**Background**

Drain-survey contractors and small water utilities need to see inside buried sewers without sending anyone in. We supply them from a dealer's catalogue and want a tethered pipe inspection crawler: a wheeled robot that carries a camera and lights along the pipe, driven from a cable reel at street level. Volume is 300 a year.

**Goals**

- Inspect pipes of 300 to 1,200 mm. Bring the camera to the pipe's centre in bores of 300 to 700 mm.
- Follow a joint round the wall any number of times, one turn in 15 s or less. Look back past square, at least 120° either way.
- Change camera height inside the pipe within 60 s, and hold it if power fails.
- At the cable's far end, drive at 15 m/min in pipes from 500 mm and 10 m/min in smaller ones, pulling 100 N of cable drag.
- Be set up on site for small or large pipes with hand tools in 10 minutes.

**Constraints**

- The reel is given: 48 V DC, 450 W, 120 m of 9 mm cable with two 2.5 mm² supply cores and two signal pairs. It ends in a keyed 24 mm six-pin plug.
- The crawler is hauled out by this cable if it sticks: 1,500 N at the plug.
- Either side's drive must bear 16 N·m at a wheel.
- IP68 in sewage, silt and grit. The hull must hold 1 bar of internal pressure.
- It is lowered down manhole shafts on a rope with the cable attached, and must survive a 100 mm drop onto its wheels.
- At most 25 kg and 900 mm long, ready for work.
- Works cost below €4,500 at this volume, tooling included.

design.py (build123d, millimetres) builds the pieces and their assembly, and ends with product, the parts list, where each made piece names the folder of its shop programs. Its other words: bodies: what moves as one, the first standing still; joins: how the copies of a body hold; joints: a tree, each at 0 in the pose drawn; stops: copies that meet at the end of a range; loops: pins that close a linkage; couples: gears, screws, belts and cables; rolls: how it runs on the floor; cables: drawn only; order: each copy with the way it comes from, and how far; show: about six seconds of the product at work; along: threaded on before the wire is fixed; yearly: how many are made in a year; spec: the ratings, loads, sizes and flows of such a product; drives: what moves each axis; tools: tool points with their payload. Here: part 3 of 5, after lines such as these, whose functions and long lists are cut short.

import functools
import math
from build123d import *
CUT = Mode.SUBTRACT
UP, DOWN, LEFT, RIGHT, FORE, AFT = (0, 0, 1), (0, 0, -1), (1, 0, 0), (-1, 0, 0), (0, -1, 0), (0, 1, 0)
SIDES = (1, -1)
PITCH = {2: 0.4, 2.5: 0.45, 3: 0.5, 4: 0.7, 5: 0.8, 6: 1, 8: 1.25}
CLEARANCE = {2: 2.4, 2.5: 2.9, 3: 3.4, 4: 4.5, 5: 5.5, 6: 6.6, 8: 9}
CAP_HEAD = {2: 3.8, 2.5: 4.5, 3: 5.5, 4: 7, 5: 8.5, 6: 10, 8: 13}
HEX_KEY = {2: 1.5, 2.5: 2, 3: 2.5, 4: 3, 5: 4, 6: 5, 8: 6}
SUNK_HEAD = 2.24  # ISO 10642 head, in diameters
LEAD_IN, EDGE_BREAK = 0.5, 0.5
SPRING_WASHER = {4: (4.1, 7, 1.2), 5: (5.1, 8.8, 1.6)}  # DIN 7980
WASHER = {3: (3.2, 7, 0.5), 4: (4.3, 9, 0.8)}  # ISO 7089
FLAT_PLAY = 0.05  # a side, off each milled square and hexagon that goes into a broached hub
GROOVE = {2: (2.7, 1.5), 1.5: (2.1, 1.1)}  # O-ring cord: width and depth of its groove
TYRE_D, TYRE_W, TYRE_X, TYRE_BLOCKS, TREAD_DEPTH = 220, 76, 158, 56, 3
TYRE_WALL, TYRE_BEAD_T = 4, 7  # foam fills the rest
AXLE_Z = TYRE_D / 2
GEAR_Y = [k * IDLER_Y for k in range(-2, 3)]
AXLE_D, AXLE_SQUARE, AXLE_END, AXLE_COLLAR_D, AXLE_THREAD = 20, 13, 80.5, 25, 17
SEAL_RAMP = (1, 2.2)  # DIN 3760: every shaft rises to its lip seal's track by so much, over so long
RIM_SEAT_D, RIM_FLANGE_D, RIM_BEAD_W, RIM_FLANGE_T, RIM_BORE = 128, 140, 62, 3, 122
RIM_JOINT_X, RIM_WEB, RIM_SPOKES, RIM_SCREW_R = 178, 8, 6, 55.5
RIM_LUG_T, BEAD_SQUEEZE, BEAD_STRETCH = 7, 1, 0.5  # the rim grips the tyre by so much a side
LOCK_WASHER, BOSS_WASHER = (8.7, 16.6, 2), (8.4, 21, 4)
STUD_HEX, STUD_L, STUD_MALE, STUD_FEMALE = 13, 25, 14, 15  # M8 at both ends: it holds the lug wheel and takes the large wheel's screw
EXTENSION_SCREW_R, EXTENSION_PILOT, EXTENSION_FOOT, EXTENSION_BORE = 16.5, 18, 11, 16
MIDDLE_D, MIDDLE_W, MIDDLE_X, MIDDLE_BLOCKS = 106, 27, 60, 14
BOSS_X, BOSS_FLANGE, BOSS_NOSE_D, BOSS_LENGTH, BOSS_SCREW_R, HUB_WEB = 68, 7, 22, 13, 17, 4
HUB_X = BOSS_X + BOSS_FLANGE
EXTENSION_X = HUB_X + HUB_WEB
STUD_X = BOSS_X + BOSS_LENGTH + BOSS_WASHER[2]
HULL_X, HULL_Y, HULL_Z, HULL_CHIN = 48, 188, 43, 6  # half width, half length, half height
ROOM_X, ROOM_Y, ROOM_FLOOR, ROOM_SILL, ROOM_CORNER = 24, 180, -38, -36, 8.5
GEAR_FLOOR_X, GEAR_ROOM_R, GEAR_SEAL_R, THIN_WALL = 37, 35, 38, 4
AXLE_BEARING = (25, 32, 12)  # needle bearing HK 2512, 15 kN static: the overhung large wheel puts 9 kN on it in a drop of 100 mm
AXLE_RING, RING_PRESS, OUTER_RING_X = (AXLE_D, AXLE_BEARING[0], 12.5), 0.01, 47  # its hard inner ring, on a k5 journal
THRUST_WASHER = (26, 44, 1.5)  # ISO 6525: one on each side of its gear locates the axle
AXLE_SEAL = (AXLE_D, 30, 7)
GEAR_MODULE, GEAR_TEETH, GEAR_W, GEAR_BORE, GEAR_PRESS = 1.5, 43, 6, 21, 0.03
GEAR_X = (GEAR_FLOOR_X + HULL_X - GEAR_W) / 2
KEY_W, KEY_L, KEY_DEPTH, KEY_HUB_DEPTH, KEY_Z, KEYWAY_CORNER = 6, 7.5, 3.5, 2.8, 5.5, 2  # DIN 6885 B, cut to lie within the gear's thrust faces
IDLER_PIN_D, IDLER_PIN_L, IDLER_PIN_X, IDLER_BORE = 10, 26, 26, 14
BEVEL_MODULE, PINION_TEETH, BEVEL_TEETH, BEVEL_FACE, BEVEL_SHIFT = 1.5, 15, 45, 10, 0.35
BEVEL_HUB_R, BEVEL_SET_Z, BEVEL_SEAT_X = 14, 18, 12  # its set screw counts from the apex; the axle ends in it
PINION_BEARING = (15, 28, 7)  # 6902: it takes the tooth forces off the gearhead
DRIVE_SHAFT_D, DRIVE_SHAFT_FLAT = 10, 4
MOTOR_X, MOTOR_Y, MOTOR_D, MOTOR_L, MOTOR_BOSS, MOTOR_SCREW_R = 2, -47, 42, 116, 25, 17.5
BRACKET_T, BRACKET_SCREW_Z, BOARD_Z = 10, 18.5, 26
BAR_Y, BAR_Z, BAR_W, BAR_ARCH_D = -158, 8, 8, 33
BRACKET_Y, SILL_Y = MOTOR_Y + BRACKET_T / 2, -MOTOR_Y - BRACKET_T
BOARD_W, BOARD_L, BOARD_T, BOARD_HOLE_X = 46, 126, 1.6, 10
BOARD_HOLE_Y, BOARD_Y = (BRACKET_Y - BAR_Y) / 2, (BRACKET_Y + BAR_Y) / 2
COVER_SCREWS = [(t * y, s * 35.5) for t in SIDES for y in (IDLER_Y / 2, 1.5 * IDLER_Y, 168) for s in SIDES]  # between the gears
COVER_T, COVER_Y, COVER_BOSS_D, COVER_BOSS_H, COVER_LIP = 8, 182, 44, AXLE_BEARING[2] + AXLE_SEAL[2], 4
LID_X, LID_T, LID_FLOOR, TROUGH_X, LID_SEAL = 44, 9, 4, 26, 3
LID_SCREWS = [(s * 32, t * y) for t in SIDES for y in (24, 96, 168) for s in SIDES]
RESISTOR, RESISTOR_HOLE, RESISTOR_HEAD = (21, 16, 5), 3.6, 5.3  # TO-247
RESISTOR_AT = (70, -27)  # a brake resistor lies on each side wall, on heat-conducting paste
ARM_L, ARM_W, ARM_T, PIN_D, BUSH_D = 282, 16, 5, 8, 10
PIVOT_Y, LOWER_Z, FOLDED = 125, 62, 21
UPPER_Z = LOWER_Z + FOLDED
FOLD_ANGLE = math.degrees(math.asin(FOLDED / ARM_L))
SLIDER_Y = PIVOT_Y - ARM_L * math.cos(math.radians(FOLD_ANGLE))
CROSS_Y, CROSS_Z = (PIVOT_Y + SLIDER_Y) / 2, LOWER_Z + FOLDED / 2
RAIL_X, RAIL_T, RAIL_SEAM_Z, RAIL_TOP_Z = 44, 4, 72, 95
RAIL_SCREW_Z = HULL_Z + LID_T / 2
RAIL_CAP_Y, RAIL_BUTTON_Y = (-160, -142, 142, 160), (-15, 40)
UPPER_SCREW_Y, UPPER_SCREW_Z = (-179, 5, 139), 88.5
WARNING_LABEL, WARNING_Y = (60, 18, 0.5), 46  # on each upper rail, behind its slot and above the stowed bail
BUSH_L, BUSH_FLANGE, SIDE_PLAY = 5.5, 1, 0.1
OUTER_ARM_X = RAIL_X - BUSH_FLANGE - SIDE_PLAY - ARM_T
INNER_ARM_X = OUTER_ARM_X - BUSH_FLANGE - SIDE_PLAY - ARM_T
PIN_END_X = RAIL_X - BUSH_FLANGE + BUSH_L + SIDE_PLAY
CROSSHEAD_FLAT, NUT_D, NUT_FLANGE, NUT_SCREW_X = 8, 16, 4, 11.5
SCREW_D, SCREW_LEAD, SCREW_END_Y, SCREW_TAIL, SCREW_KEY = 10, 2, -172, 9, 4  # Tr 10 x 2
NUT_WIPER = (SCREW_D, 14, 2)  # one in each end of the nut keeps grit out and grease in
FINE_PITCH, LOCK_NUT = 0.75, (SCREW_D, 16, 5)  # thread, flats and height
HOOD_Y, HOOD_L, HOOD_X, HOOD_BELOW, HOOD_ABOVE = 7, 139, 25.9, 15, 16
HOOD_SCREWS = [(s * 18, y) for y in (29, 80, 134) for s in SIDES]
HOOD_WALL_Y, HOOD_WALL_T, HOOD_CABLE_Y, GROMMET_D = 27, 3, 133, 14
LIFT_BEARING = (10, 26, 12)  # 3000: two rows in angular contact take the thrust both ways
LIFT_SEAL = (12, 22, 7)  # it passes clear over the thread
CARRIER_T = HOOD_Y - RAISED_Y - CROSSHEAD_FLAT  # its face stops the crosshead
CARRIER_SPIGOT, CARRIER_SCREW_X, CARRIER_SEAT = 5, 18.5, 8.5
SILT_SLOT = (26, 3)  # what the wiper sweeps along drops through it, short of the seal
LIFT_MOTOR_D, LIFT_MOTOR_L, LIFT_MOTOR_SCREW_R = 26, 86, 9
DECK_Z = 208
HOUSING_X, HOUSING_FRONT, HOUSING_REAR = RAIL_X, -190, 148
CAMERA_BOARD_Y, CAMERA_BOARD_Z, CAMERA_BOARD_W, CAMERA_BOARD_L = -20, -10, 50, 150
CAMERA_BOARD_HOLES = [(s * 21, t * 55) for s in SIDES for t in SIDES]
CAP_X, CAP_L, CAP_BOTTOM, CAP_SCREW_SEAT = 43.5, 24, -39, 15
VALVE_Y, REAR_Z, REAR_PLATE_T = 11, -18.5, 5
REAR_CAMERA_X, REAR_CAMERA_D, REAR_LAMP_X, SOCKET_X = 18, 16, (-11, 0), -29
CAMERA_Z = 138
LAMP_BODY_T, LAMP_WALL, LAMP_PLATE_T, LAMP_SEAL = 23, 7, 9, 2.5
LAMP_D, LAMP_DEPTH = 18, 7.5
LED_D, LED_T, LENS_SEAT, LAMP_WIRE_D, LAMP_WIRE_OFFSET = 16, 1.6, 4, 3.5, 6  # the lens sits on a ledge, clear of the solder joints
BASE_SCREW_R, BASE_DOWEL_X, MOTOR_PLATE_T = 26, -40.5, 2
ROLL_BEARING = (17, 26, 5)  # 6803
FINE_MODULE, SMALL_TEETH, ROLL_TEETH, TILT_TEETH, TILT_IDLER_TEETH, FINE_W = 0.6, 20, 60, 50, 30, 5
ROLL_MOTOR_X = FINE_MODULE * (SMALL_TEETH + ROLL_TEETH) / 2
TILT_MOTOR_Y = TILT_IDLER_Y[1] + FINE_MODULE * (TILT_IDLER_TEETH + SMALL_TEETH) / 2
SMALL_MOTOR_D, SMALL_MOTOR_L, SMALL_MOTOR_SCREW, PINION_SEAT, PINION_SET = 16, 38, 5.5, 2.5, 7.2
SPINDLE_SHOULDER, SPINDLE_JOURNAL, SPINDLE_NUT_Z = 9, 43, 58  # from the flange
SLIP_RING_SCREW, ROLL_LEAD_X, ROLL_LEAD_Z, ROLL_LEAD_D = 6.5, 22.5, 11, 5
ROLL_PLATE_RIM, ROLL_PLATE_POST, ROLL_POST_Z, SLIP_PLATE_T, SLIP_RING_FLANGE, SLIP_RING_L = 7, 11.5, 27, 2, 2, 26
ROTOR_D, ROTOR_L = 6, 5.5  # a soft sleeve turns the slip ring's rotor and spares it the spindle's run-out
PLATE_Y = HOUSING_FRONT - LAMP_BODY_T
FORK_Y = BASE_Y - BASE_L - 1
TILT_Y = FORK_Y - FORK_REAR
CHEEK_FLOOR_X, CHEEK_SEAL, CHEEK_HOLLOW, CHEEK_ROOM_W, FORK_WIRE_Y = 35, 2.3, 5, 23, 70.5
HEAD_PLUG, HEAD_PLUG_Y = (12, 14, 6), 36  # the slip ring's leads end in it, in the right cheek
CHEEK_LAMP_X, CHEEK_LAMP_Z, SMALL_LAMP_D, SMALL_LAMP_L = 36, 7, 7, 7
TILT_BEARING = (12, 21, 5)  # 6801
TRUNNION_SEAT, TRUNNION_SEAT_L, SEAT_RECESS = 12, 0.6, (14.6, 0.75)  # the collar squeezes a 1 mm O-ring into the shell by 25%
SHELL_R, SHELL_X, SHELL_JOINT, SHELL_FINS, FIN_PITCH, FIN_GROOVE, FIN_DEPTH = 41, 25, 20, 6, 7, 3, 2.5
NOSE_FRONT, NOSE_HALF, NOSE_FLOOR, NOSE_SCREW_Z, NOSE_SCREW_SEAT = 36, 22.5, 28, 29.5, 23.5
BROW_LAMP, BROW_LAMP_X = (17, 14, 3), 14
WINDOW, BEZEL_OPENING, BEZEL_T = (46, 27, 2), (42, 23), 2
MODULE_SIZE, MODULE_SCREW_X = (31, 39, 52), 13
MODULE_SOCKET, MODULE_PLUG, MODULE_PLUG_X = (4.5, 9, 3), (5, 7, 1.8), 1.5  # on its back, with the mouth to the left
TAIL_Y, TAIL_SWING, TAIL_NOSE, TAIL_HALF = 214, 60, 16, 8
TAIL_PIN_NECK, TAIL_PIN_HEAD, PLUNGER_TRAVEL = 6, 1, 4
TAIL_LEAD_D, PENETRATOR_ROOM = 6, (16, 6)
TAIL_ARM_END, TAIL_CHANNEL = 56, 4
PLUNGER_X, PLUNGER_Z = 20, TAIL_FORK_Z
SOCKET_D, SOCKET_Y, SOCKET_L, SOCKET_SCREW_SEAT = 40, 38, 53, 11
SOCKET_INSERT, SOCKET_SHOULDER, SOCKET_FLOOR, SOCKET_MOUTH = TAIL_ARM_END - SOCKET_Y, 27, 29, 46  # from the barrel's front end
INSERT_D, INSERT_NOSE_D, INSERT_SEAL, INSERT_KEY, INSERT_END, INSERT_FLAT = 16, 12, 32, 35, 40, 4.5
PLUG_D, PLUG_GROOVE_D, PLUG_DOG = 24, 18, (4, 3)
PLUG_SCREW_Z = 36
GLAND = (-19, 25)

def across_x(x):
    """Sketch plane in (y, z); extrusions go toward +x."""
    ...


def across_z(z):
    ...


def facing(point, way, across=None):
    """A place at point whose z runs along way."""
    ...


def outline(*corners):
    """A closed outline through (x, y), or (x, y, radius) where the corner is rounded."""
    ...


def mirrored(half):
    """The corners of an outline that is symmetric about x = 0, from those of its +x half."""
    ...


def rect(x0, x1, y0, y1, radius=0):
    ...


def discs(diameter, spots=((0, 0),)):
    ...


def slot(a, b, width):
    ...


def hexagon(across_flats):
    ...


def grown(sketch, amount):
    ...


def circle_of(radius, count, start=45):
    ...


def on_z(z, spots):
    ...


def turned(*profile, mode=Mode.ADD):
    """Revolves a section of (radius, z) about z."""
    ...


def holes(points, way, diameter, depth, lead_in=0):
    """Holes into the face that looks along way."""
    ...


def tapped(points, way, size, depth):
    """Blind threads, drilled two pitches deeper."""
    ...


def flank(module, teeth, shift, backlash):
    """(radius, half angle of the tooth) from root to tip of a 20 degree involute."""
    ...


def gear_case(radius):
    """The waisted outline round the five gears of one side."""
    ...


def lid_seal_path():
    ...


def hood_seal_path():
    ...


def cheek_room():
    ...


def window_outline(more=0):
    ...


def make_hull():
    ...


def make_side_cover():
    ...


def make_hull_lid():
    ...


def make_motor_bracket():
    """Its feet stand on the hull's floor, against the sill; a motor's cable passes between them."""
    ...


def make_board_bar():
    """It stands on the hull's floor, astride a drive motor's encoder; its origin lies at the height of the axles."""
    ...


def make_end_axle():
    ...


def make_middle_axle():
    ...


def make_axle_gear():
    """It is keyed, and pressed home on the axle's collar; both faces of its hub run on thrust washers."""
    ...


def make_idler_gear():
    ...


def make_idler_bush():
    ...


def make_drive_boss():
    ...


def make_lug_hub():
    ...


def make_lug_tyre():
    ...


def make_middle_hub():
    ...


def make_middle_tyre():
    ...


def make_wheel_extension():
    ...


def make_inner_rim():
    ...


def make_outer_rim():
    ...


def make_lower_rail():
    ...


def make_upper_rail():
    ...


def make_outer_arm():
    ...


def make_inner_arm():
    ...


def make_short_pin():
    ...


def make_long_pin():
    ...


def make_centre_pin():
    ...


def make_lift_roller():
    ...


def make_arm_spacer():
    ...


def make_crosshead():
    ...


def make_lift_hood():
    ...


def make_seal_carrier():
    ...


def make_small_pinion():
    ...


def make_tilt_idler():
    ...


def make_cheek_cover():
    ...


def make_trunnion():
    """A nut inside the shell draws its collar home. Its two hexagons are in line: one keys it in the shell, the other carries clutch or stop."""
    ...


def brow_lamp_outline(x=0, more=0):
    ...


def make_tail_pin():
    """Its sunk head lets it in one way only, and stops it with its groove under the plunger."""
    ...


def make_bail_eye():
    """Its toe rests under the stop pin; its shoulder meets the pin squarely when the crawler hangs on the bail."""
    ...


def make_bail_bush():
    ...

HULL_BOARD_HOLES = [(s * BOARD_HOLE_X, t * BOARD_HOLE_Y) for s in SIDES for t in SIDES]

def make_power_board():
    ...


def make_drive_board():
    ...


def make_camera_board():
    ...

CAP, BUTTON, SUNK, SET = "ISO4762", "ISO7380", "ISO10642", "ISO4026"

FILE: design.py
SCREWS = {  # standard, size, length
    "Side cover screw": (SUNK, 4, 16), "Bracket screw": (SUNK, 4, 20), "Bar screw": (SUNK, 3, 18), "Drive motor screw": (BUTTON, 4, 16),
    "Bevel wheel set screw": (SET, 4, 8), "Board screw": (BUTTON, 3, 6), "Lid screw": (SUNK, 4, 16), "Resistor screw": (CAP, 3, 14),
    "Hub screw": (CAP, 4, 10), "Middle hub screw": (CAP, 4, 12), "Middle wheel screw": (CAP, 8, 20), "Large wheel screw": (CAP, 8, 90), "Rim screw": (CAP, 5, 14),
    "Hood screw": (BUTTON, 4, 12), "Carrier screw": (CAP, 4, 16), "Lift motor screw": (CAP, 2.5, 8), "Lead nut screw": (CAP, 3, 10),
    "Lower rail screw": (CAP, 5, 14), "Lower rail button screw": (BUTTON, 4, 10), "Upper rail screw": (BUTTON, 5, 12), "Pin screw": (BUTTON, 5, 10),
    "Top cover screw": (BUTTON, 4, 10), "Rear cap screw": (CAP, 4, 20), "Rear plate screw": (SUNK, 2.5, 10), "Lamp housing screw": (CAP, 5, 16),
    "Lamp plate screw": (SUNK, 3, 14), "Slip ring screw": (CAP, 2, 4), "Slip ring plate screw": (BUTTON, 3, 6), "Camera base screw": (CAP, 4, 14), "Small motor screw": (SUNK, 2, 5),
    "Small set screw": (SET, 2.5, 3), "Spindle screw": (SUNK, 3, 10), "Cheek screw": (CAP, 2.5, 8), "Nose screw": (CAP, 4, 10),
    "Zoom camera screw": (SUNK, 2, 10), "Bezel screw": (SUNK, 2, 6), "Tail fork screw": (CAP, 5, 20), "Tail arm screw": (SUNK, 3, 16),
    "Barrel screw": (CAP, 5, 25), "Tail pin set screw": (SET, 4, 10), "Cable guard screw": (CAP, 4, 16), "Bail bracket screw": (CAP, 4, 12),
    "Bail screw": (SUNK, 5, 18), "Fork screw": (CAP, 2.5, 5), "Wire guard set screw": (SET, 4, 12),
}


def shank(size, length):
    """The threaded end of a screw, as corners of its section."""
    return [(0, -length), (size / 2 - 0.6 * PITCH[size], -length), (size / 2, 0.6 * PITCH[size] - length)]


@functools.cache
def cap_screw(size, length):  # ISO 4762
    r = CAP_HEAD[size] / 2
    with BuildPart() as part:
        turned(*shank(size, length), (size / 2, 0), (r, 0), (r, 0.9 * size), (r - 0.1 * size, size), (0, size))
        extrude(across_z(size) * hexagon(HEX_KEY[size]), -0.55 * size, mode=CUT)
    return part.part


@functools.cache
def button_screw(size, length):  # ISO 7380
    r, high = (0.95 * size if size < 6 else 5.25), 0.55 * size
    with BuildPart() as part:
        with BuildSketch(Plane.XZ):
            with BuildLine():
                Polyline((0.4 * r, high), (0, high), *shank(size, length), (size / 2, 0), (r, 0), (r, 0.15 * high))
                RadiusArc((r, 0.15 * high), (0.4 * r, high), -1.15 * r)
            make_face()
        revolve(axis=Axis.Z)
        extrude(across_z(high) * hexagon(0.6 * size), -0.6 * high, mode=CUT)
    return part.part


@functools.cache
def sunk_screw(size, length):  # ISO 10642
    r = SUNK_HEAD * size / 2
    with BuildPart() as part:
        turned(*shank(size, length), (size / 2, size / 2 - r), (r, 0), (0, 0))
        extrude(hexagon(0.62 * size), -0.44 * size, mode=CUT)
    return part.part


@functools.cache
def set_screw(size, length):  # ISO 4026
    with BuildPart() as part:
        turned(*shank(size, length), (size / 2, 0), (0, 0))
        extrude(hexagon(size / 2), -0.39 * length, mode=CUT)
    return part.part


def screw(name):
    standard, size, length = SCREWS[name]
    return {CAP: cap_screw, BUTTON: button_screw, SUNK: sunk_screw, SET: set_screw}[standard](size, length)


@functools.cache
def ring(bore, outside, width):
    with BuildPart() as part:
        turned((bore / 2, 0), (outside / 2, 0), (outside / 2, width), (bore / 2, width))
    return part.part


@functools.cache
def spring_washer(size):  # DIN 7980, pressed flat
    _, outside, thickness = SPRING_WASHER[size]
    with BuildPart() as washer:
        add(ring(*SPRING_WASHER[size]))
        extrude(rect(-0.2, 0.2, 0, outside), thickness, mode=CUT)
    return washer.part


@functools.cache
def dowel(diameter, length):  # ISO 2338
    r, c = diameter / 2, diameter / 10
    with BuildPart() as pin:
        turned((0, 0), (r - c, 0), (r, c), (r, length - c), (r - c, length), (0, length))
    return pin.part


@functools.cache
def thin_nut(size, flats, height):
    r, corner = flats / 2, 0.58 * flats
    with BuildPart() as nut:
        extrude(hexagon(flats), height)
        turned((size / 2, 0), (r - 0.1, 0), (corner, 0.04 * flats), (corner, height - 0.04 * flats), (r - 0.1, height), (size / 2, height), mode=Mode.INTERSECT)
    return nut.part


def inner_ring(bore, outside, width):
    return ring(bore, bore + 0.32 * (outside - bore), width)


def outer_ring(bore, outside, width):
    """With the balls and shields, which stand 0.3 back from the faces."""
    inner, shield = bore / 2 + 0.16 * (outside - bore) + 0.05, outside / 2 - 0.14 * (outside - bore)
    with BuildPart() as race:
        turned((inner, 0.3), (shield, 0.3), (shield, 0), (outside / 2, 0), (outside / 2, width), (shield, width), (shield, width - 0.3), (inner, width - 0.3))
    return race.part


def needle_cup(bore, outside, width):
    """The drawn cup with its needles, which end short of its lips."""
    needles, lip, end = bore / 2 + 0.02, bore / 2 + 0.4, 1.7
    with BuildPart() as cup:
        turned((lip, 0), (outside / 2, 0, 0.4), (outside / 2, width, 0.4), (lip, width), (lip, width - end), (needles, width - end), (needles, end), (lip, end))
    return cup.part


def lip_seal(bore, outside, width):
    """The air side lies on z = 0."""
    r, room = bore / 2, (outside - bore) / 2
    case = [(0.93, 0), (1, 0.1), (1, 0.9), (0.93, 1), (0.76, 1), (0.72, 0.95), (0.72, 0.28)]
    lip = [(0.3, 0.28), (0.25, 0.42), (0.36, 0.6), (0.36, 0.88), (0.3, 0.95), (0.23, 0.95), (0, 0.72), (0.205, 0.28), (0.22, 0)]
    with BuildPart() as seal:
        turned(*[(r + a * room, b * width) for a, b in case], *[(r + a * width, b * width) for a, b in lip])
    return seal.part


def o_ring(bore, cord):
    with BuildPart() as seal:
        Torus((bore + cord) / 2, cord / 2)
    return seal.part


def cord_seal(path, cord):
    """An O-ring as it lies in its groove, the floor at z = 0."""
    rim = path.face().outer_wire().moved(Location((0, 0, cord / 2)))
    with BuildPart() as seal:
        with BuildSketch(Plane(rim @ 0, UP, rim % 0)):
            Circle(cord / 2)
        sweep(path=rim)
    return seal.part


def circlip(groove):  # DIN 471
    r = groove / 2
    with BuildPart() as clip:
        with BuildSketch():
            with Locations((0, 0.35)):
                Circle(r + 1.45)
            add(rect(-4.6, 4.6, -r - 4, -0.6 * r))
            Circle(r + 3.3, mode=Mode.INTERSECT)
            Circle(r, mode=CUT)
            add(rect(-1.3, 1.3, -r - 5, 0), mode=CUT)
            add(discs(1.5, [(s * 2.9, -r - 1.1) for s in SIDES]), mode=CUT)
        extrude(amount=1)
    return clip.part


def disc_spring(outside, bore, thickness, free):  # DIN 2093
    """Drawn at its free height, into the gear that it presses."""
    with BuildPart() as spring:
        turned((bore / 2, 0), (outside / 2, free - thickness), (outside / 2, free), (bore / 2, thickness))
    return spring.part


def make_lift_bush():
    end = BUSH_FLANGE - BUSH_L
    with BuildPart() as bush:
        turned((4.02, end), (4.8, end), (5, end + 0.6), (5, 0), (7.5, 0), (7.5, BUSH_FLANGE), (4.02, BUSH_FLANGE))
    return bush.part


def make_axle_key():
    with BuildPart() as key:
        extrude(rect(-KEY_L / 2, KEY_L / 2, -KEY_W / 2, KEY_W / 2), KEY_W)
    return key.part


def make_warning_label():
    length, height, thickness = WARNING_LABEL
    with BuildPart() as label:
        extrude(rect(-length / 2, length / 2, -height / 2, height / 2, 2), thickness)
    return label.part


def make_wheel_stud():
    with BuildPart() as stud:
        add(hex_fitting(8, STUD_MALE, STUD_HEX, STUD_L))
        tapped([(0, 0, STUD_L)], UP, 8, STUD_FEMALE)
    return stud.part


def tyre_hollow():
    r, seat, half = TYRE_D / 2 - TREAD_DEPTH - TYRE_WALL, RIM_SEAT_D / 2, TYRE_W / 2 - TREAD_DEPTH / 3 - TYRE_WALL
    bead = RIM_BEAD_W / 2 + BEAD_SQUEEZE - TYRE_BEAD_T
    side = [(seat - 1, bead, 0), (RIM_FLANGE_D / 2, bead, 0), (r - 21, half, 11), (r - 3.6, half, 7)]
    return outline(*[(x, -z, blend) for x, z, blend in side], (r + 0.8, 0, 106), *reversed(side))


def make_tyre_foam():
    with BuildPart() as foam:
        revolve(Plane.XZ * (tyre_hollow() & rect(RIM_SEAT_D / 2, TYRE_D, -TYRE_W, TYRE_W)), Axis.Z)
    return foam.part


def make_large_tyre():
    """Its beads are drawn at their free size."""
    r, seat, bead, half = TYRE_D / 2, RIM_SEAT_D / 2 - BEAD_STRETCH, RIM_BEAD_W / 2 + BEAD_SQUEEZE, TYRE_W / 2
    section = lambda less: outline((seat, -bead), (RIM_FLANGE_D / 2 + 0.5, -bead), (r - 30, less / 3 - half, 15), (r - 4 - less, less / 3 - half, 11), (r + 0.8 - less, 0, 110),
                                   (r - 4 - less, half - less / 3, 11), (r - 30, half - less / 3, 15), (RIM_FLANGE_D / 2 + 0.5, bead), (seat, bead))
    step, blocks = 360 / TYRE_BLOCKS, []
    for k, (low, high, foot) in enumerate([(1.2, 10.8, r - 8), (13.2, 22.8, r - 9), (25.2, half + 1, r - 15)]):  # six staggered rows
        for s in SIDES:
            rubber = (section(0) & rect(foot, r + 2, *sorted((s * low, s * high)))) - section(TREAD_DEPTH)
            block = Solid.revolve((Plane.XZ * rubber).face(), 0.76 * step, Axis.Z)
            blocks += [block.moved(Rot(0, 0, step * (n + 0.12 + (k + (s > 0)) / 2))) for n in range(TYRE_BLOCKS)]
    carcass = Solid.revolve((Plane.XZ * (section(TREAD_DEPTH) - tyre_hollow())).face(), 360, Axis.Z)
    with BuildPart() as tyre:
        add(carcass.fuse(*blocks, glue=True), clean=False)
    return tyre.part


def bevel_gear(teeth, mate, shift, back, phase):
    """Straight teeth that point at the origin; back: the section from heel to axis, round the hub."""
    cone, reach = math.atan2(teeth, mate), BEVEL_MODULE * math.hypot(teeth, mate) / 2
    virtual, toe = BEVEL_MODULE * teeth / 2 / math.cos(cone), 1 - BEVEL_FACE / reach
    at = lambda high, across=0: Vector(reach * math.sin(cone) + high * math.cos(cone), across, reach * math.cos(cone) - high * math.sin(cone))
    side = flank(BEVEL_MODULE, teeth / math.cos(cone), shift, 0.15)[1:]
    side = [(r * math.cos(a) - virtual, r * math.sin(a)) for r, a in [(side[0][0] - 1.2, side[0][1]), *side]]
    heel = [at(h, w) for h, w in side] + [at(h, -w) for h, w in reversed(side)]
    root = at((shift - 1.25) * BEVEL_MODULE)
    with BuildPart() as gear:
        turned((0, toe * root.Z + 1), (toe * root.X - 1, toe * root.Z + 1), (toe * root.X, toe * root.Z), (root.X, root.Z), *back)
        with PolarLocations(0, teeth, phase * 360 / teeth):
            add(Solid.make_loft([Wire.make_polygon([p * f for p in heel]) for f in (toe + 0.01, 0.99)], ruled=True))
    return gear.part


def make_bevel_wheel():
    end = GEAR_FLOOR_X - AXLE_RING[2] - MOTOR_X
    with BuildPart() as wheel:
        add(bevel_gear(BEVEL_TEETH, PINION_TEETH, -BEVEL_SHIFT, [(32, 15), (BEVEL_HUB_R, 15), (BEVEL_HUB_R, end - 1), (AXLE_COLLAR_D / 2, end), (0, end)], 0))
        extrude(rect(*[s * AXLE_SQUARE / 2 for s in (-1, 1, -1, 1)]), end, mode=CUT)
        holes([(0, BEVEL_HUB_R, BEVEL_SET_Z)], AFT, 4, 9)
    return wheel.part

def make_bevel_pinion():
    """Its hub is pressed into a bearing of its own; the flat of the motor's shaft only turns it."""
    hub, end = PINION_BEARING[0] / 2 + 0.005, SILL_Y + PINION_BEARING[2]
    with BuildPart() as pinion:
        add(bevel_gear(PINION_TEETH, BEVEL_TEETH, BEVEL_SHIFT, [(9, 35), (9, SILL_Y), (hub, SILL_Y), (hub, end - LEAD_IN), (hub - LEAD_IN, end), (0, end)], 0.25))
        extrude(discs(DRIVE_SHAFT_D + 0.04) & rect(-9, DRIVE_SHAFT_FLAT + 0.02, -9, 9), end, mode=CUT)
    return pinion.part


def gear_motor(diameter, length, gearhead, encoder, boss, boss_h, shaft, screws, size, deep):
    """Gearhead, motor and encoder below the face at z = 0."""
    r, can = diameter / 2, encoder[1] - length
    with BuildPart() as motor:
        turned((0, boss_h), (boss / 2, boss_h), (boss / 2, 0), (r, 0), (r, -gearhead), (r - 0.4, -gearhead), (r - 0.4, can), (encoder[0] / 2, can), (encoder[0] / 2, -length), (0, -length))
        holes([(0, 0, boss_h)], UP, shaft + 0.2, boss_h + 5)
        holes(on_z(0, screws), UP, size, deep)
    return motor.part


def motor_shaft(diameter, length, flat, flat_length):
    with BuildPart() as shaft:
        turned((0, -5), (diameter / 2, -5), (diameter / 2, length - 0.3), (diameter / 2 - 0.3, length), (0, length))
        extrude(across_z(length) * rect(flat, diameter, -diameter, diameter), -flat_length, mode=CUT)
    return shaft.part


DRIVE_MOTOR_HOLES = circle_of(MOTOR_SCREW_R, 4)
LIFT_MOTOR_HOLES = circle_of(LIFT_MOTOR_SCREW_R, 4)
SMALL_MOTOR_HOLES = [(s * SMALL_MOTOR_SCREW, 0) for s in SIDES]


def make_drive_motor():
    return gear_motor(MOTOR_D, MOTOR_L, 46, (28, 10), MOTOR_BOSS - 0.04, 2, DRIVE_SHAFT_D, DRIVE_MOTOR_HOLES, 4, 8)


def make_lift_motor():
    return gear_motor(LIFT_MOTOR_D, LIFT_MOTOR_L, 34, (20, 8), 12.96, 2, 6, LIFT_MOTOR_HOLES, 2.5, 6)


def make_small_motor():
    return gear_motor(SMALL_MOTOR_D, SMALL_MOTOR_L, 15, (13, 4), 5.96, 1, 3, SMALL_MOTOR_HOLES, 2, 4)


def make_brake_resistor():
    """Its insulated back lies on z = 0, and its lead leaves along x."""
    length, width, thickness = RESISTOR
    with BuildPart() as resistor:
        extrude(rect(-RESISTOR_HEAD, length - RESISTOR_HEAD, -width / 2, width / 2, 0.5), thickness)
        holes([(0, 0, thickness)], UP, RESISTOR_HOLE, thickness)
    return resistor.part


def make_lead_screw():
    """A nut on its tail, behind z = 0, clamps the bearing against the seal's track. A hexagon key in its tip winds a dead lift by hand."""
    # The thread is drawn plain, and ends before the seal's ramp
    back = HOOD_Y + CARRIER_SPIGOT + LIFT_BEARING[2]
    r, track, ramp, end = SCREW_D / 2, LIFT_SEAL[0] / 2, back - HOOD_Y + CARRIER_T - 1, back - SCREW_END_Y
    with BuildPart() as part:
        turned((0, -SCREW_TAIL), (r - LEAD_IN, -SCREW_TAIL), (r, LEAD_IN - SCREW_TAIL), (r, LIFT_BEARING[2]), (track, LIFT_BEARING[2]),
               (track, ramp - SEAL_RAMP[1]), (r, ramp), (r, end - 1), (r - 1, end), (0, end))
        extrude(across_z(-SCREW_TAIL) * (discs(6.04) & rect(-4, 2.52, -4, 4)), 11, mode=CUT)
        extrude(across_z(end) * hexagon(SCREW_KEY), -5, mode=CUT)
    return part.part


def make_lead_nut():
    with BuildPart() as nut:
        extrude(rect(-15, 15, -9, 9, 5), NUT_FLANGE)
        extrude(discs(NUT_D - 0.04), -2 * CROSSHEAD_FLAT)
        holes([(0, 0, NUT_FLANGE)], UP, SCREW_D, 30)
        holes([(0, 0, NUT_FLANGE)], UP, *NUT_WIPER[1:])
        holes([(0, 0, -2 * CROSSHEAD_FLAT)], DOWN, *NUT_WIPER[1:])
        holes([(s * NUT_SCREW_X, 0, NUT_FLANGE) for s in SIDES], UP, CLEARANCE[3], NUT_FLANGE)
    return nut.part


def make_slip_ring():
    with BuildPart() as stator:
        turned((0, 0), (9, 0), (9, SLIP_RING_FLANGE), (3.95, SLIP_RING_FLANGE), (3.95, 20), (0, 20))
        holes([(s * SLIP_RING_SCREW, 0, SLIP_RING_FLANGE) for s in SIDES], UP, CLEARANCE[2], SLIP_RING_FLANGE)
        holes([(0, 0, 20)], UP, 4.1, 4)
    return stator.part


def make_slip_ring_rotor():
    """The fill gas passes its flats on the way to fork and head."""
    with BuildPart() as rotor:
        extrude(across_z(16) * discs(4), SLIP_RING_L - ROTOR_L - 16)
        extrude(across_z(SLIP_RING_L - ROTOR_L) * (discs(ROTOR_D) & rect(-2.6, 2.6, -5, 5)), ROTOR_L)
    return rotor.part


def grommet(hole, wall, bore):
    """Its flange lies under z = 0."""
    r = hole / 2 + 0.05
    with BuildPart() as bush:
        turned((bore / 2, -1, 0.4), (r + 1, -1, 0.4), (r + 1, 0), (r, 0), (r, wall), (bore / 2, wall, 0.4))
    return bush.part


def make_lamp_lens():
    """Closed in front and potted round its rim; its hollow takes the LED's dome."""
    r = LAMP_D / 2 - 0.05
    with BuildPart() as lens:
        turned((4, 0), (r, 0), (r, LENS_SEAT - 0.7), (0, LENS_SEAT - 0.7), (0, 1.9), (4, 1.9))
    return lens.part


def make_lamp_led():
    """The leads come up through a notch in its board."""
    with BuildPart() as led:
        turned((0, 0), (LED_D / 2 - 0.1, 0), (LED_D / 2 - 0.1, LED_T), (3.9, LED_T), (3.9, 5.2, 3.4), (0, 5.2))
        extrude(slot((LAMP_WIRE_OFFSET, 0), (LED_D, 0), LAMP_WIRE_D), LED_T, mode=CUT)
    return led.part


def make_brow_lamp():
    with BuildPart() as lamp:
        extrude(brow_lamp_outline(), BROW_LAMP[2])
    return lamp.part


def make_head_plug():
    length, width, height = HEAD_PLUG
    with BuildPart() as plug:
        extrude(rect(-length / 2, length / 2, -width / 2, width / 2, 0.5), height)
    return plug.part


def make_small_lamp():
    r = SMALL_LAMP_D / 2 - 0.03
    with BuildPart() as lamp:
        turned((0, 0), (r, 0), (r, SMALL_LAMP_L, 2), (0, SMALL_LAMP_L))
    return lamp.part


def keyed_section(z=0):
    """Of the zoom camera's plug: two cut corners let it in one way only."""
    half, high = MODULE_PLUG[1] / 2, MODULE_PLUG[2] / 2
    return outline(*mirrored([(half - high, z - high), (half, z), (half, z + high)]))


def make_zoom_camera():
    width, height, length = MODULE_SIZE
    with BuildPart() as camera:
        extrude(rect(-width / 2, width / 2, -height / 2, height / 2, 3), -length)
        turned((0, 0), (9.45, 0), (9.45, 5), (8, 5), (8, 4), (0, 4))
        holes([(s * MODULE_SCREW_X, 0, 0) for s in SIDES], UP, 2, 5)
        extrude(across_z(-length) * rect(0, MODULE_SOCKET[0], -MODULE_SOCKET[1] / 2, MODULE_SOCKET[1] / 2), -MODULE_SOCKET[2])
        extrude(across_x(MODULE_PLUG_X) * keyed_section(-length - MODULE_SOCKET[2] / 2), MODULE_PLUG[0], mode=CUT)
    return camera.part


def make_camera_plug():
    with BuildPart() as plug:
        extrude(across_x(0) * keyed_section(), MODULE_PLUG[0])
    return plug.part


def make_window():
    with BuildPart() as glass:
        extrude(window_outline(), WINDOW[2])
    return glass.part


def make_rear_camera():
    r = REAR_CAMERA_D / 2 - 0.03
    with BuildPart() as camera:
        turned((0, -10), (r, -10), (r, 4), (5.5, 4), (5, 3), (0, 3))
    return camera.part


def hex_fitting(thread, length, flats, head, bore=0):
    """A threaded fitting whose hexagon seats on z = 0."""
    with BuildPart() as fitting:
        extrude(hexagon(flats), head)
        turned((0, 0), (0.58 * flats, 0), (0.58 * flats, head - 0.8), (0.48 * flats, head), (0, head), mode=Mode.INTERSECT)
        turned((0, 0), (thread / 2, 0), (thread / 2, 0.6 - length), (thread / 2 - 0.6, -length), (0, -length))
        if bore:
            holes([(0, 0, head)], UP, bore, head + length)
    return fitting.part


def make_cable_gland():
    with BuildPart() as gland:
        add(hex_fitting(12, 7, 15, 5))
        extrude(across_z(6) * hexagon(15), 7)
        turned((0, 5), (6.2, 5), (6.2, 13), (7.2, 13), (7.2, 21, 3), (0, 21))
        holes([(0, 0, 21)], UP, 7, 28)
    return gland.part


def make_panel_socket():
    with BuildPart() as socket:
        turned((0, -10), (8, -10), (8, 0), (10, 0), (10, 3.6), (9.6, 4), (6, 4), (6, -5), (4.2, -5), (4.2, 3.5), (0, 3.5))
    return socket.part


def make_elbow_ring():
    with BuildPart() as nut:
        extrude(discs(12), 9)
        extrude(across_z(9) * (discs(20) - discs(1.4, circle_of(10, 20))), 7)
        holes([(0, 0, 0)], DOWN, 10.2, 16)
    return nut.part


def make_elbow_plug():
    with BuildPart() as plug:
        turned((4.35, 0.4), (5, 0.4), (5, 16.1), (9.5, 16.1), (9.5, 30), (0, 30), (0, 9), (4.35, 9))
        extrude(across_x(-12) * discs(22, [(0, 30)]), 28)
        fillet(plug.faces().sort_by(Axis.X)[0].edges(), 2)
        extrude(across_x(16) * (discs(17.4, [(0, 30)]) - discs(1.4, [(y, z + 30) for y, z in circle_of(8.7, 12)])), 10)
        extrude(across_x(23.5) * discs(20, [(0, 30)]), 2.5)  # the rim of its gland nut
        extrude(across_x(-11) * discs(7, [(-10.5, 33)]), 6)  # the ear of its cap
        holes([(26, 0, 30)], LEFT, 6.5, 10)
    return plug.part


def make_plunger_body():
    return hex_fitting(8, 8, 10, 5, 4.06)


def make_plunger_knob():
    tip = TAIL_PIN_NECK / 2 + 0.1 - PLUNGER_Z
    with BuildPart() as knob:
        turned((0, tip), (1.7, tip), (2, tip + 0.3), (2, 5.3), (5, 5.3), (5, 10), (8, 11), (8, 15, 1), (0, 15))
    return knob.part


def make_tether_socket():
    """Its square neck lies in the tail's channel, and its collar between arms and barrel."""
    r, nose, groove, neck = INSERT_D / 2 - 0.05, INSERT_NOSE_D / 2, INSERT_NOSE_D / 2 - GROOVE[1.5][1], TAIL_CHANNEL - 0.1
    with BuildPart() as insert:
        turned((0, SOCKET_INSERT), (r, SOCKET_INSERT), (r, SOCKET_SHOULDER - 0.1), (nose, SOCKET_SHOULDER - 0.1), (nose, INSERT_SEAL - 1), (groove, INSERT_SEAL - 1),
               (groove, INSERT_SEAL + 1), (nose, INSERT_SEAL + 1), (nose, INSERT_END - LEAD_IN), (nose - LEAD_IN, INSERT_END), (0, INSERT_END))
        extrude(across_z(INSERT_KEY) * rect(-r, r, INSERT_FLAT, r), INSERT_END, mode=CUT)
        extrude(across_z(SOCKET_INSERT) * rect(-neck, neck, -neck, neck, 1), -5)
    return insert.part


def make_plug_screw():  # ISO 4028
    r, dog = PLUG_DOG[0] / 2, PLUG_DOG[1]
    with BuildPart() as part:
        turned((0, 0), (r, 0), (r, dog), (2.4, dog), (3, dog + 0.6), (3, 10), (0, 10))
        extrude(across_z(10) * hexagon(3), -3.5, mode=CUT)
    return part.part


def make_tether_plug():
    r, mouth, tip, half = PLUG_D / 2 - 0.04, INSERT_NOSE_D / 2 + 0.05, SOCKET_FLOOR + 0.2, PLUG_DOG[0] / 2 + 0.1
    with BuildPart() as plug:
        turned((0, INSERT_KEY + 0.2), (mouth, INSERT_KEY + 0.2), (mouth, tip + 1.2), (mouth + LEAD_IN, tip), (r - LEAD_IN, tip), (r, tip + LEAD_IN), (r, SOCKET_MOUTH),
               (13.5, SOCKET_MOUTH), (13.5, SOCKET_MOUTH + 5), (8, SOCKET_MOUTH + 5), (8, SOCKET_MOUTH + 16), (0, SOCKET_MOUTH + 16))
        extrude(across_z(PLUG_SCREW_Z) * (discs(SOCKET_D) - discs(PLUG_GROOVE_D)), half, both=True, mode=CUT)
        extrude(across_z(INSERT_KEY) * (discs(2 * mouth - 0.04) & rect(-r, r, -r, INSERT_FLAT + 0.05)), INSERT_END - INSERT_KEY + 0.1, mode=CUT)
    return plug.part


def make_tether_boot():
    with BuildPart() as boot:
        turned((0, 16), (7.9, 16), (7.9, 50), (6, 118), (4.5, 118), (4.5, 100), (0, 100))
    return boot.part


def make_bend_guard():
    with BuildPart() as spiral:
        with BuildLine() as path:
            Helix(11, 110, 9, (0, 0, 6.2))
        with BuildSketch(Plane(path.line @ 0, z_dir=path.line % 0)):
            Circle(1)
        sweep(path=path.line, is_frenet=True)
    return spiral.part


# ---------------------------------------------------------------- places

AXLES = [(s, y) for s in SIDES for y in GEAR_Y[::2]]  # left side first, from the front
END_AXLES = [(s, y) for s, y in AXLES if y]
IDLERS = [(s, y) for s in SIDES for y in GEAR_Y[1::2]]
LOWER, UPPER = AXLE_Z + LOWER_Z, AXLE_Z + UPPER_Z
LID_Z, COVER_X = AXLE_Z + HULL_Z, HULL_X + COVER_T
CAP_END_Y = HOUSING_REAR + CAP_L
PANEL_Y, PANEL_Z = CAP_END_Y + REAR_PLATE_T, DECK_Z + REAR_Z
LAMP_FLOOR_Y = HOUSING_FRONT - LAMP_WALL
SLIP_RING_Y = PLATE_Y + ROLL_PLATE_POST + SLIP_PLATE_T + SLIP_RING_FLANGE
TILT_MOTOR_X = CHEEK_FLOOR_X - MOTOR_PLATE_T
RAIL_CORNERS = [(SLIDER_Y, LOWER_Z), (PIVOT_Y, LOWER_Z), (SLIDER_Y, UPPER_Z), (PIVOT_Y, UPPER_Z)]
SEAL_FLOOR = {cord: depth for cord, (_, depth) in GROOVE.items()}


def outward(s, x, y=0, z=0):
    """A place on side s, at a height above the axles, with its z pointing out."""
    return facing((s * x, y, AXLE_Z + z), (s, 0, 0), (0, s, 0))


def inward(s, x, y=0, z=0):
    return facing((s * x, y, AXLE_Z + z), (-s, 0, 0))


def leftward(x, y, z):
    """Sketch (y, z) upright, extruded toward +x."""
    return facing((x, y, AXLE_Z + z), LEFT)


def forward(y, x=0, z=CAMERA_Z):
    return facing((x, y, z), FORE)


def rearward(y, x=0, z=CAMERA_Z):
    return facing((x, y, z), AFT, RIGHT)


def in_hull(s, point, way, across=None):
    """A place in the left drive; the right drive is the same, turned half round."""
    return Pos(0, 0, AXLE_Z) * Rot(0, 0, 90 - 90 * s) * facing(point, way, across)


def in_cheek(s, x, y=0, z=0):
    return facing((s * x, TILT_Y + y, CAMERA_Z + z), (s, 0, 0))


def flat_side(s, x, thickness):
    """The x of the right-hand face of a plate that stands x from the middle."""
    return x if s > 0 else -x - thickness


def half_tooth(teeth):
    return Rot(0, 0, 180 / teeth)


ROLL_SHAFT = rearward(PLATE_Y, ROLL_MOTOR_X) * half_tooth(SMALL_TEETH)
TILT_SHAFT = in_cheek(1, TILT_MOTOR_X, TILT_MOTOR_Y) * half_tooth(SMALL_TEETH)
NOSE = forward(TILT_Y - SHELL_JOINT)
NOSE_DEPTH = NOSE_FRONT - SHELL_JOINT
MODULE_PLUG_Y = TILT_Y - NOSE_FLOOR + MODULE_SIZE[2] + MODULE_SOCKET[2] / 2
BARREL = facing((0, TAIL_Y + SOCKET_Y, AXLE_Z), AFT)
ELBOW = facing((SOCKET_X, CAP_END_Y, PANEL_Z), AFT, DOWN)
PLUNGER = Pos(PLUNGER_X, TAIL_Y, AXLE_Z + PLUNGER_Z)

if __name__ == "__main__":
    side_cover, cover_seal, end_axle, middle_axle = make_side_cover(), cord_seal(gear_case(GEAR_SEAL_R), 2), make_end_axle(), make_middle_axle()
    axle_gear, axle_key, idler_gear, idler_bush = make_axle_gear(), make_axle_key(), make_idler_gear(), make_idler_bush()
    axle_race, axle_seal, bevel_wheel, bevel_pinion = needle_cup(*AXLE_BEARING), lip_seal(*AXLE_SEAL), make_bevel_wheel(), make_bevel_pinion()
    drive_motor, drive_shaft, motor_bracket, board_bar = make_drive_motor(), motor_shaft(DRIVE_SHAFT_D, 22, DRIVE_SHAFT_FLAT, 19.5), make_motor_bracket(), make_board_bar()
    drive_boss, lug_hub, lug_tyre, middle_hub, middle_tyre = make_drive_boss(), make_lug_hub(), make_lug_tyre(), make_middle_hub(), make_middle_tyre()
    extension, inner_rim, outer_rim, large_tyre = make_wheel_extension(), make_inner_rim(), make_outer_rim(), make_large_tyre()
    tyre_foam, wheel_stud, pinion_race = make_tyre_foam(), make_wheel_stud(), outer_ring(*PINION_BEARING)
    lower_rail, upper_rail, outer_arm, inner_arm, bush = make_lower_rail(), make_upper_rail(), make_outer_arm(), make_inner_arm(), make_lift_bush()
    short_pin, long_pin, centre_pin, spacer, roller = make_short_pin(), make_long_pin(), make_centre_pin(), make_arm_spacer(), make_lift_roller()
    led, lens, small_lamp, small_motor, small_shaft, pinion = make_lamp_led(), make_lamp_lens(), make_small_lamp(), make_small_motor(), motor_shaft(3, 12, 1, 9), make_small_pinion()
    roll_race, tilt_race, tilt_idler, trunnion, trunnion_seal = outer_ring(*ROLL_BEARING), outer_ring(*TILT_BEARING), make_tilt_idler(), make_trunnion(), o_ring(14, 1.5)
    cheek_cover, cheek_seal, brow_lamp = make_cheek_cover(), cord_seal(grown(cheek_room(), CHEEK_SEAL), 1.5), make_brow_lamp()
    seat_seal, tail_pin, bail_eye, bail_bush = o_ring(TRUNNION_SEAT, 1), make_tail_pin(), make_bail_eye(), make_bail_bush()
    plug_screw, resistor, warning_label = make_plug_screw(), make_brake_resistor(), make_warning_label()
    roll_bearings = [rearward(FORK_Y + y) for y in (SPINDLE_SHOULDER, SPINDLE_JOURNAL)]
    tilt_bearings = [in_cheek(s, CHEEK_FLOOR_X - TILT_BEARING[2]) for s in SIDES]
    small_motors = [rearward(PLATE_Y, ROLL_MOTOR_X), in_cheek(1, TILT_MOTOR_X, TILT_MOTOR_Y) * Rot(0, 0, 90)]
    lift_bearing = forward(HOOD_Y + CARRIER_SPIGOT + LIFT_BEARING[2], 0, LOWER)
    lift_motor = forward(HOOD_Y + HOOD_WALL_Y + HOOD_WALL_T, 0, LOWER)
    pin_ends = [outward(s, PIN_END_X, y, z) for s in SIDES for y, z in RAIL_CORNERS] + [inward(s, INNER_ARM_X - SIDE_PLAY, CROSS_Y, CROSS_Z) for s in SIDES]
    pivot_ends = pin_ends[1:8:2]
    lead_nut = forward(SLIDER_Y - CROSSHEAD_FLAT, 0, LOWER)
    boards = [Pos(0, s * BOARD_Y, AXLE_Z + BOARD_Z) for s in SIDES] + [Pos(0, CAMERA_BOARD_Y, DECK_Z + CAMERA_BOARD_Z)]

    assembly = Compound(children=[
        Pos(0, 0, AXLE_Z) * make_hull(),  # Hull-1
        *[outward(s, HULL_X) * side_cover for s in SIDES],  # Side cover
        *[outward(s, HULL_X - SEAL_FLOOR[2]) * cover_seal for s in SIDES],  # Side cover seal
        *[outward(s, COVER_X, y, z) * screw("Side cover screw") for s in SIDES for y, z in COVER_SCREWS],  # Side cover screw
        *[outward(s, x, y) * ring(*AXLE_RING) for s, y in AXLES for x in (GEAR_FLOOR_X - AXLE_RING[2], OUTER_RING_X)],  # Axle bearing inner ring
        *[outward(s, x, y) * axle_race for s, y in AXLES for x in (GEAR_FLOOR_X - AXLE_BEARING[2], HULL_X)],  # Axle bearing outer ring
        *[outward(s, x, y) * ring(*THRUST_WASHER) for s, y in AXLES for x in (GEAR_FLOOR_X, HULL_X - THRUST_WASHER[2])],  # Thrust washer
        *[inward(s, HULL_X + COVER_BOSS_H, y) * axle_seal for s, y in AXLES],  # Axle seal
        *[outward(s, GEAR_FLOOR_X, y) * end_axle for s, y in END_AXLES],  # End axle
        *[outward(s, GEAR_FLOOR_X) * middle_axle for s in SIDES],  # Middle axle
        *[outward(s, GEAR_FLOOR_X, y) * facing((GEAR_BORE / 2 - KEY_DEPTH, 0, KEY_Z), LEFT, UP) * axle_key for s, y in AXLES],  # Axle key
        *[outward(s, GEAR_X, y) * axle_gear for s, y in AXLES],  # Axle gear
        *[outward(s, IDLER_PIN_X, y) * dowel(IDLER_PIN_D, IDLER_PIN_L) for s, y in IDLERS],  # Idler pin
        *[outward(s, GEAR_X, y) * idler_bush for s, y in IDLERS],  # Idler bush
        *[outward(s, GEAR_X, y) * idler_gear for s, y in IDLERS],  # Idler gear
        *[outward(s, MOTOR_X) * bevel_wheel for s in SIDES],  # Bevel wheel
        *[in_hull(s, (MOTOR_X + BEVEL_SET_Z, 0, AXLE_SQUARE / 2 - FLAT_PLAY + 8), UP) * screw("Bevel wheel set screw") for s in SIDES],  # Bevel wheel set screw
        *[in_hull(s, (MOTOR_X, 0, 0), FORE, UP) * bevel_pinion for s in SIDES],  # Bevel pinion
        *[in_hull(s, (MOTOR_X, -SILL_Y, 0), FORE) * inner_ring(*PINION_BEARING) for s in SIDES],  # Pinion bearing inner ring
        *[in_hull(s, (MOTOR_X, -SILL_Y, 0), FORE) * pinion_race for s in SIDES],  # Pinion bearing outer ring
        *[in_hull(s, (MOTOR_X, MOTOR_Y, 0), AFT, UP) * drive_motor for s in SIDES],  # Drive motor
        *[in_hull(s, (MOTOR_X, MOTOR_Y, 0), AFT, UP) * drive_shaft for s in SIDES],  # Drive motor shaft
        *[in_hull(s, (0, MOTOR_Y + BRACKET_T, 0), FORE) * motor_bracket for s in SIDES],  # Motor bracket
        *[in_hull(s, (MOTOR_X + x, MOTOR_Y + BRACKET_T, z), AFT) * screw("Drive motor screw") for s in SIDES for x, z in DRIVE_MOTOR_HOLES],  # Drive motor screw
        *[outward(t, GEAR_FLOOR_X, s * BRACKET_Y, u * BRACKET_SCREW_Z) * screw("Bracket screw") for s in SIDES for t in SIDES for u in SIDES],  # Bracket screw
        *[Pos(0, s * BAR_Y, AXLE_Z) * board_bar for s in SIDES],  # Board bar
        *[outward(t, GEAR_FLOOR_X, s * BAR_Y, BAR_Z) * screw("Bar screw") for t in SIDES for s in SIDES],  # Bar screw
        *[inward(s, ROOM_X, *RESISTOR_AT) * resistor for s in SIDES],  # Brake resistor
        *[outward(s, ROOM_X + THIN_WALL, *RESISTOR_AT) * screw("Resistor screw") for s in SIDES],  # Resistor screw
        *[inward(s, ROOM_X - RESISTOR[2], *RESISTOR_AT) * ring(*WASHER[3]) for s in SIDES],  # Resistor washer
        *[inward(s, ROOM_X - RESISTOR[2] - WASHER[3][2], *RESISTOR_AT) * thin_nut(3, 5.5, 2.4) for s in SIDES],  # Resistor nut
        boards[0] * make_drive_board(),  # Drive board-1
        boards[1] * make_power_board(),  # Power board-1
        boards[2] * make_camera_board(),  # Camera board-1
        *[board * Pos(x, y, BOARD_T) * screw("Board screw") for board, spots in zip(boards, (HULL_BOARD_HOLES, HULL_BOARD_HOLES, CAMERA_BOARD_HOLES)) for x, y in spots],  # Board screw
        rearward(HULL_Y, 0, AXLE_Z) * hex_fitting(10, 8, 13, 5.5, TAIL_LEAD_D),  # Penetrator-1
        rearward(HULL_Y, GLAND[0], AXLE_Z + GLAND[1]) * make_cable_gland(),  # Cable gland-1
        Pos(0, 0, LID_Z - SEAL_FLOOR[2]) * cord_seal(lid_seal_path(), 2),  # Lid seal-1
        Pos(0, 0, LID_Z) * make_hull_lid(),  # Hull lid-1
        Pos(0, HOOD_CABLE_Y, LID_Z) * grommet(GROMMET_D, LID_FLOOR, 10),  # Lid grommet-1
        *[Pos(x, y, LID_Z + LID_T) * screw("Lid screw") for x, y in LID_SCREWS],  # Lid screw

        *[outward(s, BOSS_X, y) * drive_boss for s, y in AXLES],  # Drive boss
        *[outward(s, HUB_X, y) * lug_hub for s, y in END_AXLES],  # Lug hub
        *[outward(s, HUB_X, y) * lug_tyre for s, y in END_AXLES],  # Lug tyre
        *[outward(s, MIDDLE_X) * middle_hub for s in SIDES],  # Middle hub
        *[outward(s, MIDDLE_X) * middle_tyre for s in SIDES],  # Middle tyre
        *[outward(s, EXTENSION_X, y + a, b) * screw("Hub screw") for s, y in END_AXLES for a, b in circle_of(BOSS_SCREW_R, 4)],  # Hub screw
        *[outward(s, EXTENSION_X, y, z) * spring_washer(4) for s in SIDES for y, z in circle_of(BOSS_SCREW_R, 4)],  # Hub lock washer
        *[outward(s, EXTENSION_X + SPRING_WASHER[4][2], y, z) * screw("Middle hub screw") for s in SIDES for y, z in circle_of(BOSS_SCREW_R, 4)],  # Middle hub screw
        *[outward(s, BOSS_X + BOSS_LENGTH, y) * ring(*BOSS_WASHER) for s, y in AXLES],  # Boss washer
        *[outward(s, STUD_X, y) * wheel_stud for s, y in END_AXLES],  # Wheel stud
        *[outward(s, EXTENSION_X, y) * extension for s, y in END_AXLES],  # Wheel extension
        *[outward(s, RIM_JOINT_X, y) * inner_rim for s, y in END_AXLES],  # Inner rim
        *[outward(s, RIM_JOINT_X, y) * outer_rim for s, y in END_AXLES],  # Outer rim
        *[outward(s, TYRE_X, y) * large_tyre for s, y in END_AXLES],  # Large tyre
        *[outward(s, TYRE_X, y) * tyre_foam for s, y in END_AXLES],  # Tyre foam
        *[outward(s, RIM_JOINT_X + RIM_WEB, y + a, b) * screw("Rim screw") for s, y in END_AXLES for a, b in circle_of(RIM_SCREW_R, RIM_SPOKES, 30) + circle_of(EXTENSION_SCREW_R, 4)],  # Rim screw
        *[outward(s, RIM_JOINT_X + RIM_WEB - LEAD_IN if y else STUD_X, y) * ring(*LOCK_WASHER) for s, y in AXLES],  # Wheel washer
        *[outward(s, RIM_JOINT_X + RIM_WEB - LEAD_IN + LOCK_WASHER[2], y) * screw("Large wheel screw") for s, y in END_AXLES],  # Large wheel screw
        *[outward(s, STUD_X + LOCK_WASHER[2]) * screw("Middle wheel screw") for s in SIDES],  # Middle wheel screw

        Pos(0, HOOD_Y, LOWER) * make_lift_hood(),  # Lift hood-1
        Pos(0, 0, LID_Z + LID_FLOOR - SEAL_FLOOR[1.5]) * cord_seal(hood_seal_path(), 1.5),  # Hood seal-1
        *[facing((x, y, LID_Z), DOWN) * screw("Hood screw") for x, y in HOOD_SCREWS],  # Hood screw
        lift_motor * make_lift_motor(),  # Lift motor-1
        lift_motor * motor_shaft(6, 14, 2.5, 11),  # Lift motor shaft-1
        *[lift_motor * Pos(x, y, HOOD_WALL_T) * screw("Lift motor screw") for x, y in LIFT_MOTOR_HOLES],  # Lift motor screw
        lift_bearing * make_lead_screw(),  # Lead screw-1
        lift_bearing * inner_ring(*LIFT_BEARING),  # Lift bearing inner ring-1
        lift_bearing * outer_ring(*LIFT_BEARING),  # Lift bearing outer ring-1
        lift_bearing * Pos(0, 0, -LOCK_NUT[2]) * thin_nut(*LOCK_NUT),  # Lift bearing nut-1
        forward(HOOD_Y, 0, LOWER) * make_seal_carrier(),  # Seal carrier-1
        forward(HOOD_Y + 2.2, 0, LOWER) * o_ring(23.5, 1.5),  # Carrier O-ring-1

        rearward(HOOD_Y - CARRIER_T + SILT_SLOT[1] + 0.3, 0, LOWER) * lip_seal(*LIFT_SEAL),  # Lift seal-1
        *[forward(HOOD_Y - CARRIER_T + CARRIER_SEAT, s * CARRIER_SCREW_X, LOWER) * screw("Carrier screw") for s in SIDES],  # Carrier screw
        facing((0, SLIDER_Y, LOWER), LEFT, DOWN) * make_crosshead(),  # Crosshead-1
        lead_nut * make_lead_nut(),  # Lead nut-1
        *[lead_nut * Pos(0, 0, z) * ring(*NUT_WIPER) for z in (NUT_FLANGE - NUT_WIPER[2], -2 * CROSSHEAD_FLAT)],  # Lead nut wiper
        *[lead_nut * Pos(s * NUT_SCREW_X, 0, NUT_FLANGE) * screw("Lead nut screw") for s in SIDES],  # Lead nut screw
        *[leftward(flat_side(s, RAIL_X, RAIL_T), 0, LOWER_Z) * lower_rail for s in SIDES],  # Lower rail
        *[leftward(flat_side(s, RAIL_X, RAIL_T), 0, UPPER_Z) * upper_rail for s in SIDES],  # Upper rail
        *[outward(s, RAIL_X + RAIL_T, y, RAIL_SCREW_Z) * spring_washer(5) for s in SIDES for y in RAIL_CAP_Y],  # Rail lock washer
        *[outward(s, RAIL_X + RAIL_T + SPRING_WASHER[5][2], y, RAIL_SCREW_Z) * screw("Lower rail screw") for s in SIDES for y in RAIL_CAP_Y],  # Lower rail screw
        *[outward(s, RAIL_X + RAIL_T, y, RAIL_SCREW_Z) * screw("Lower rail button screw") for s in SIDES for y in RAIL_BUTTON_Y],  # Lower rail button screw
        *[outward(s, RAIL_X + RAIL_T, y, UPPER_SCREW_Z) * screw("Upper rail screw") for s in SIDES for y in UPPER_SCREW_Y],  # Upper rail screw
        *[outward(s, RAIL_X + RAIL_T, WARNING_Y, (RAIL_SEAM_Z + RAIL_TOP_Z) / 2) * warning_label for s in SIDES],  # Warning label
        *[outward(s, OUTER_ARM_X, CROSS_Y, CROSS_Z) * Rot(0, 0, -s * FOLD_ANGLE) * outer_arm for s in SIDES],  # Outer arm
        *[leftward(flat_side(s, INNER_ARM_X, ARM_T), CROSS_Y, CROSS_Z) * Rot(0, 0, FOLD_ANGLE) * inner_arm for s in SIDES],  # Inner arm
        *[outward(s, OUTER_ARM_X, y, z) * short_pin for s in SIDES for y, z in RAIL_CORNERS[1:3]],  # Short pin
        *[outward(s, INNER_ARM_X, PIVOT_Y, UPPER_Z) * long_pin for s in SIDES],  # Long pin
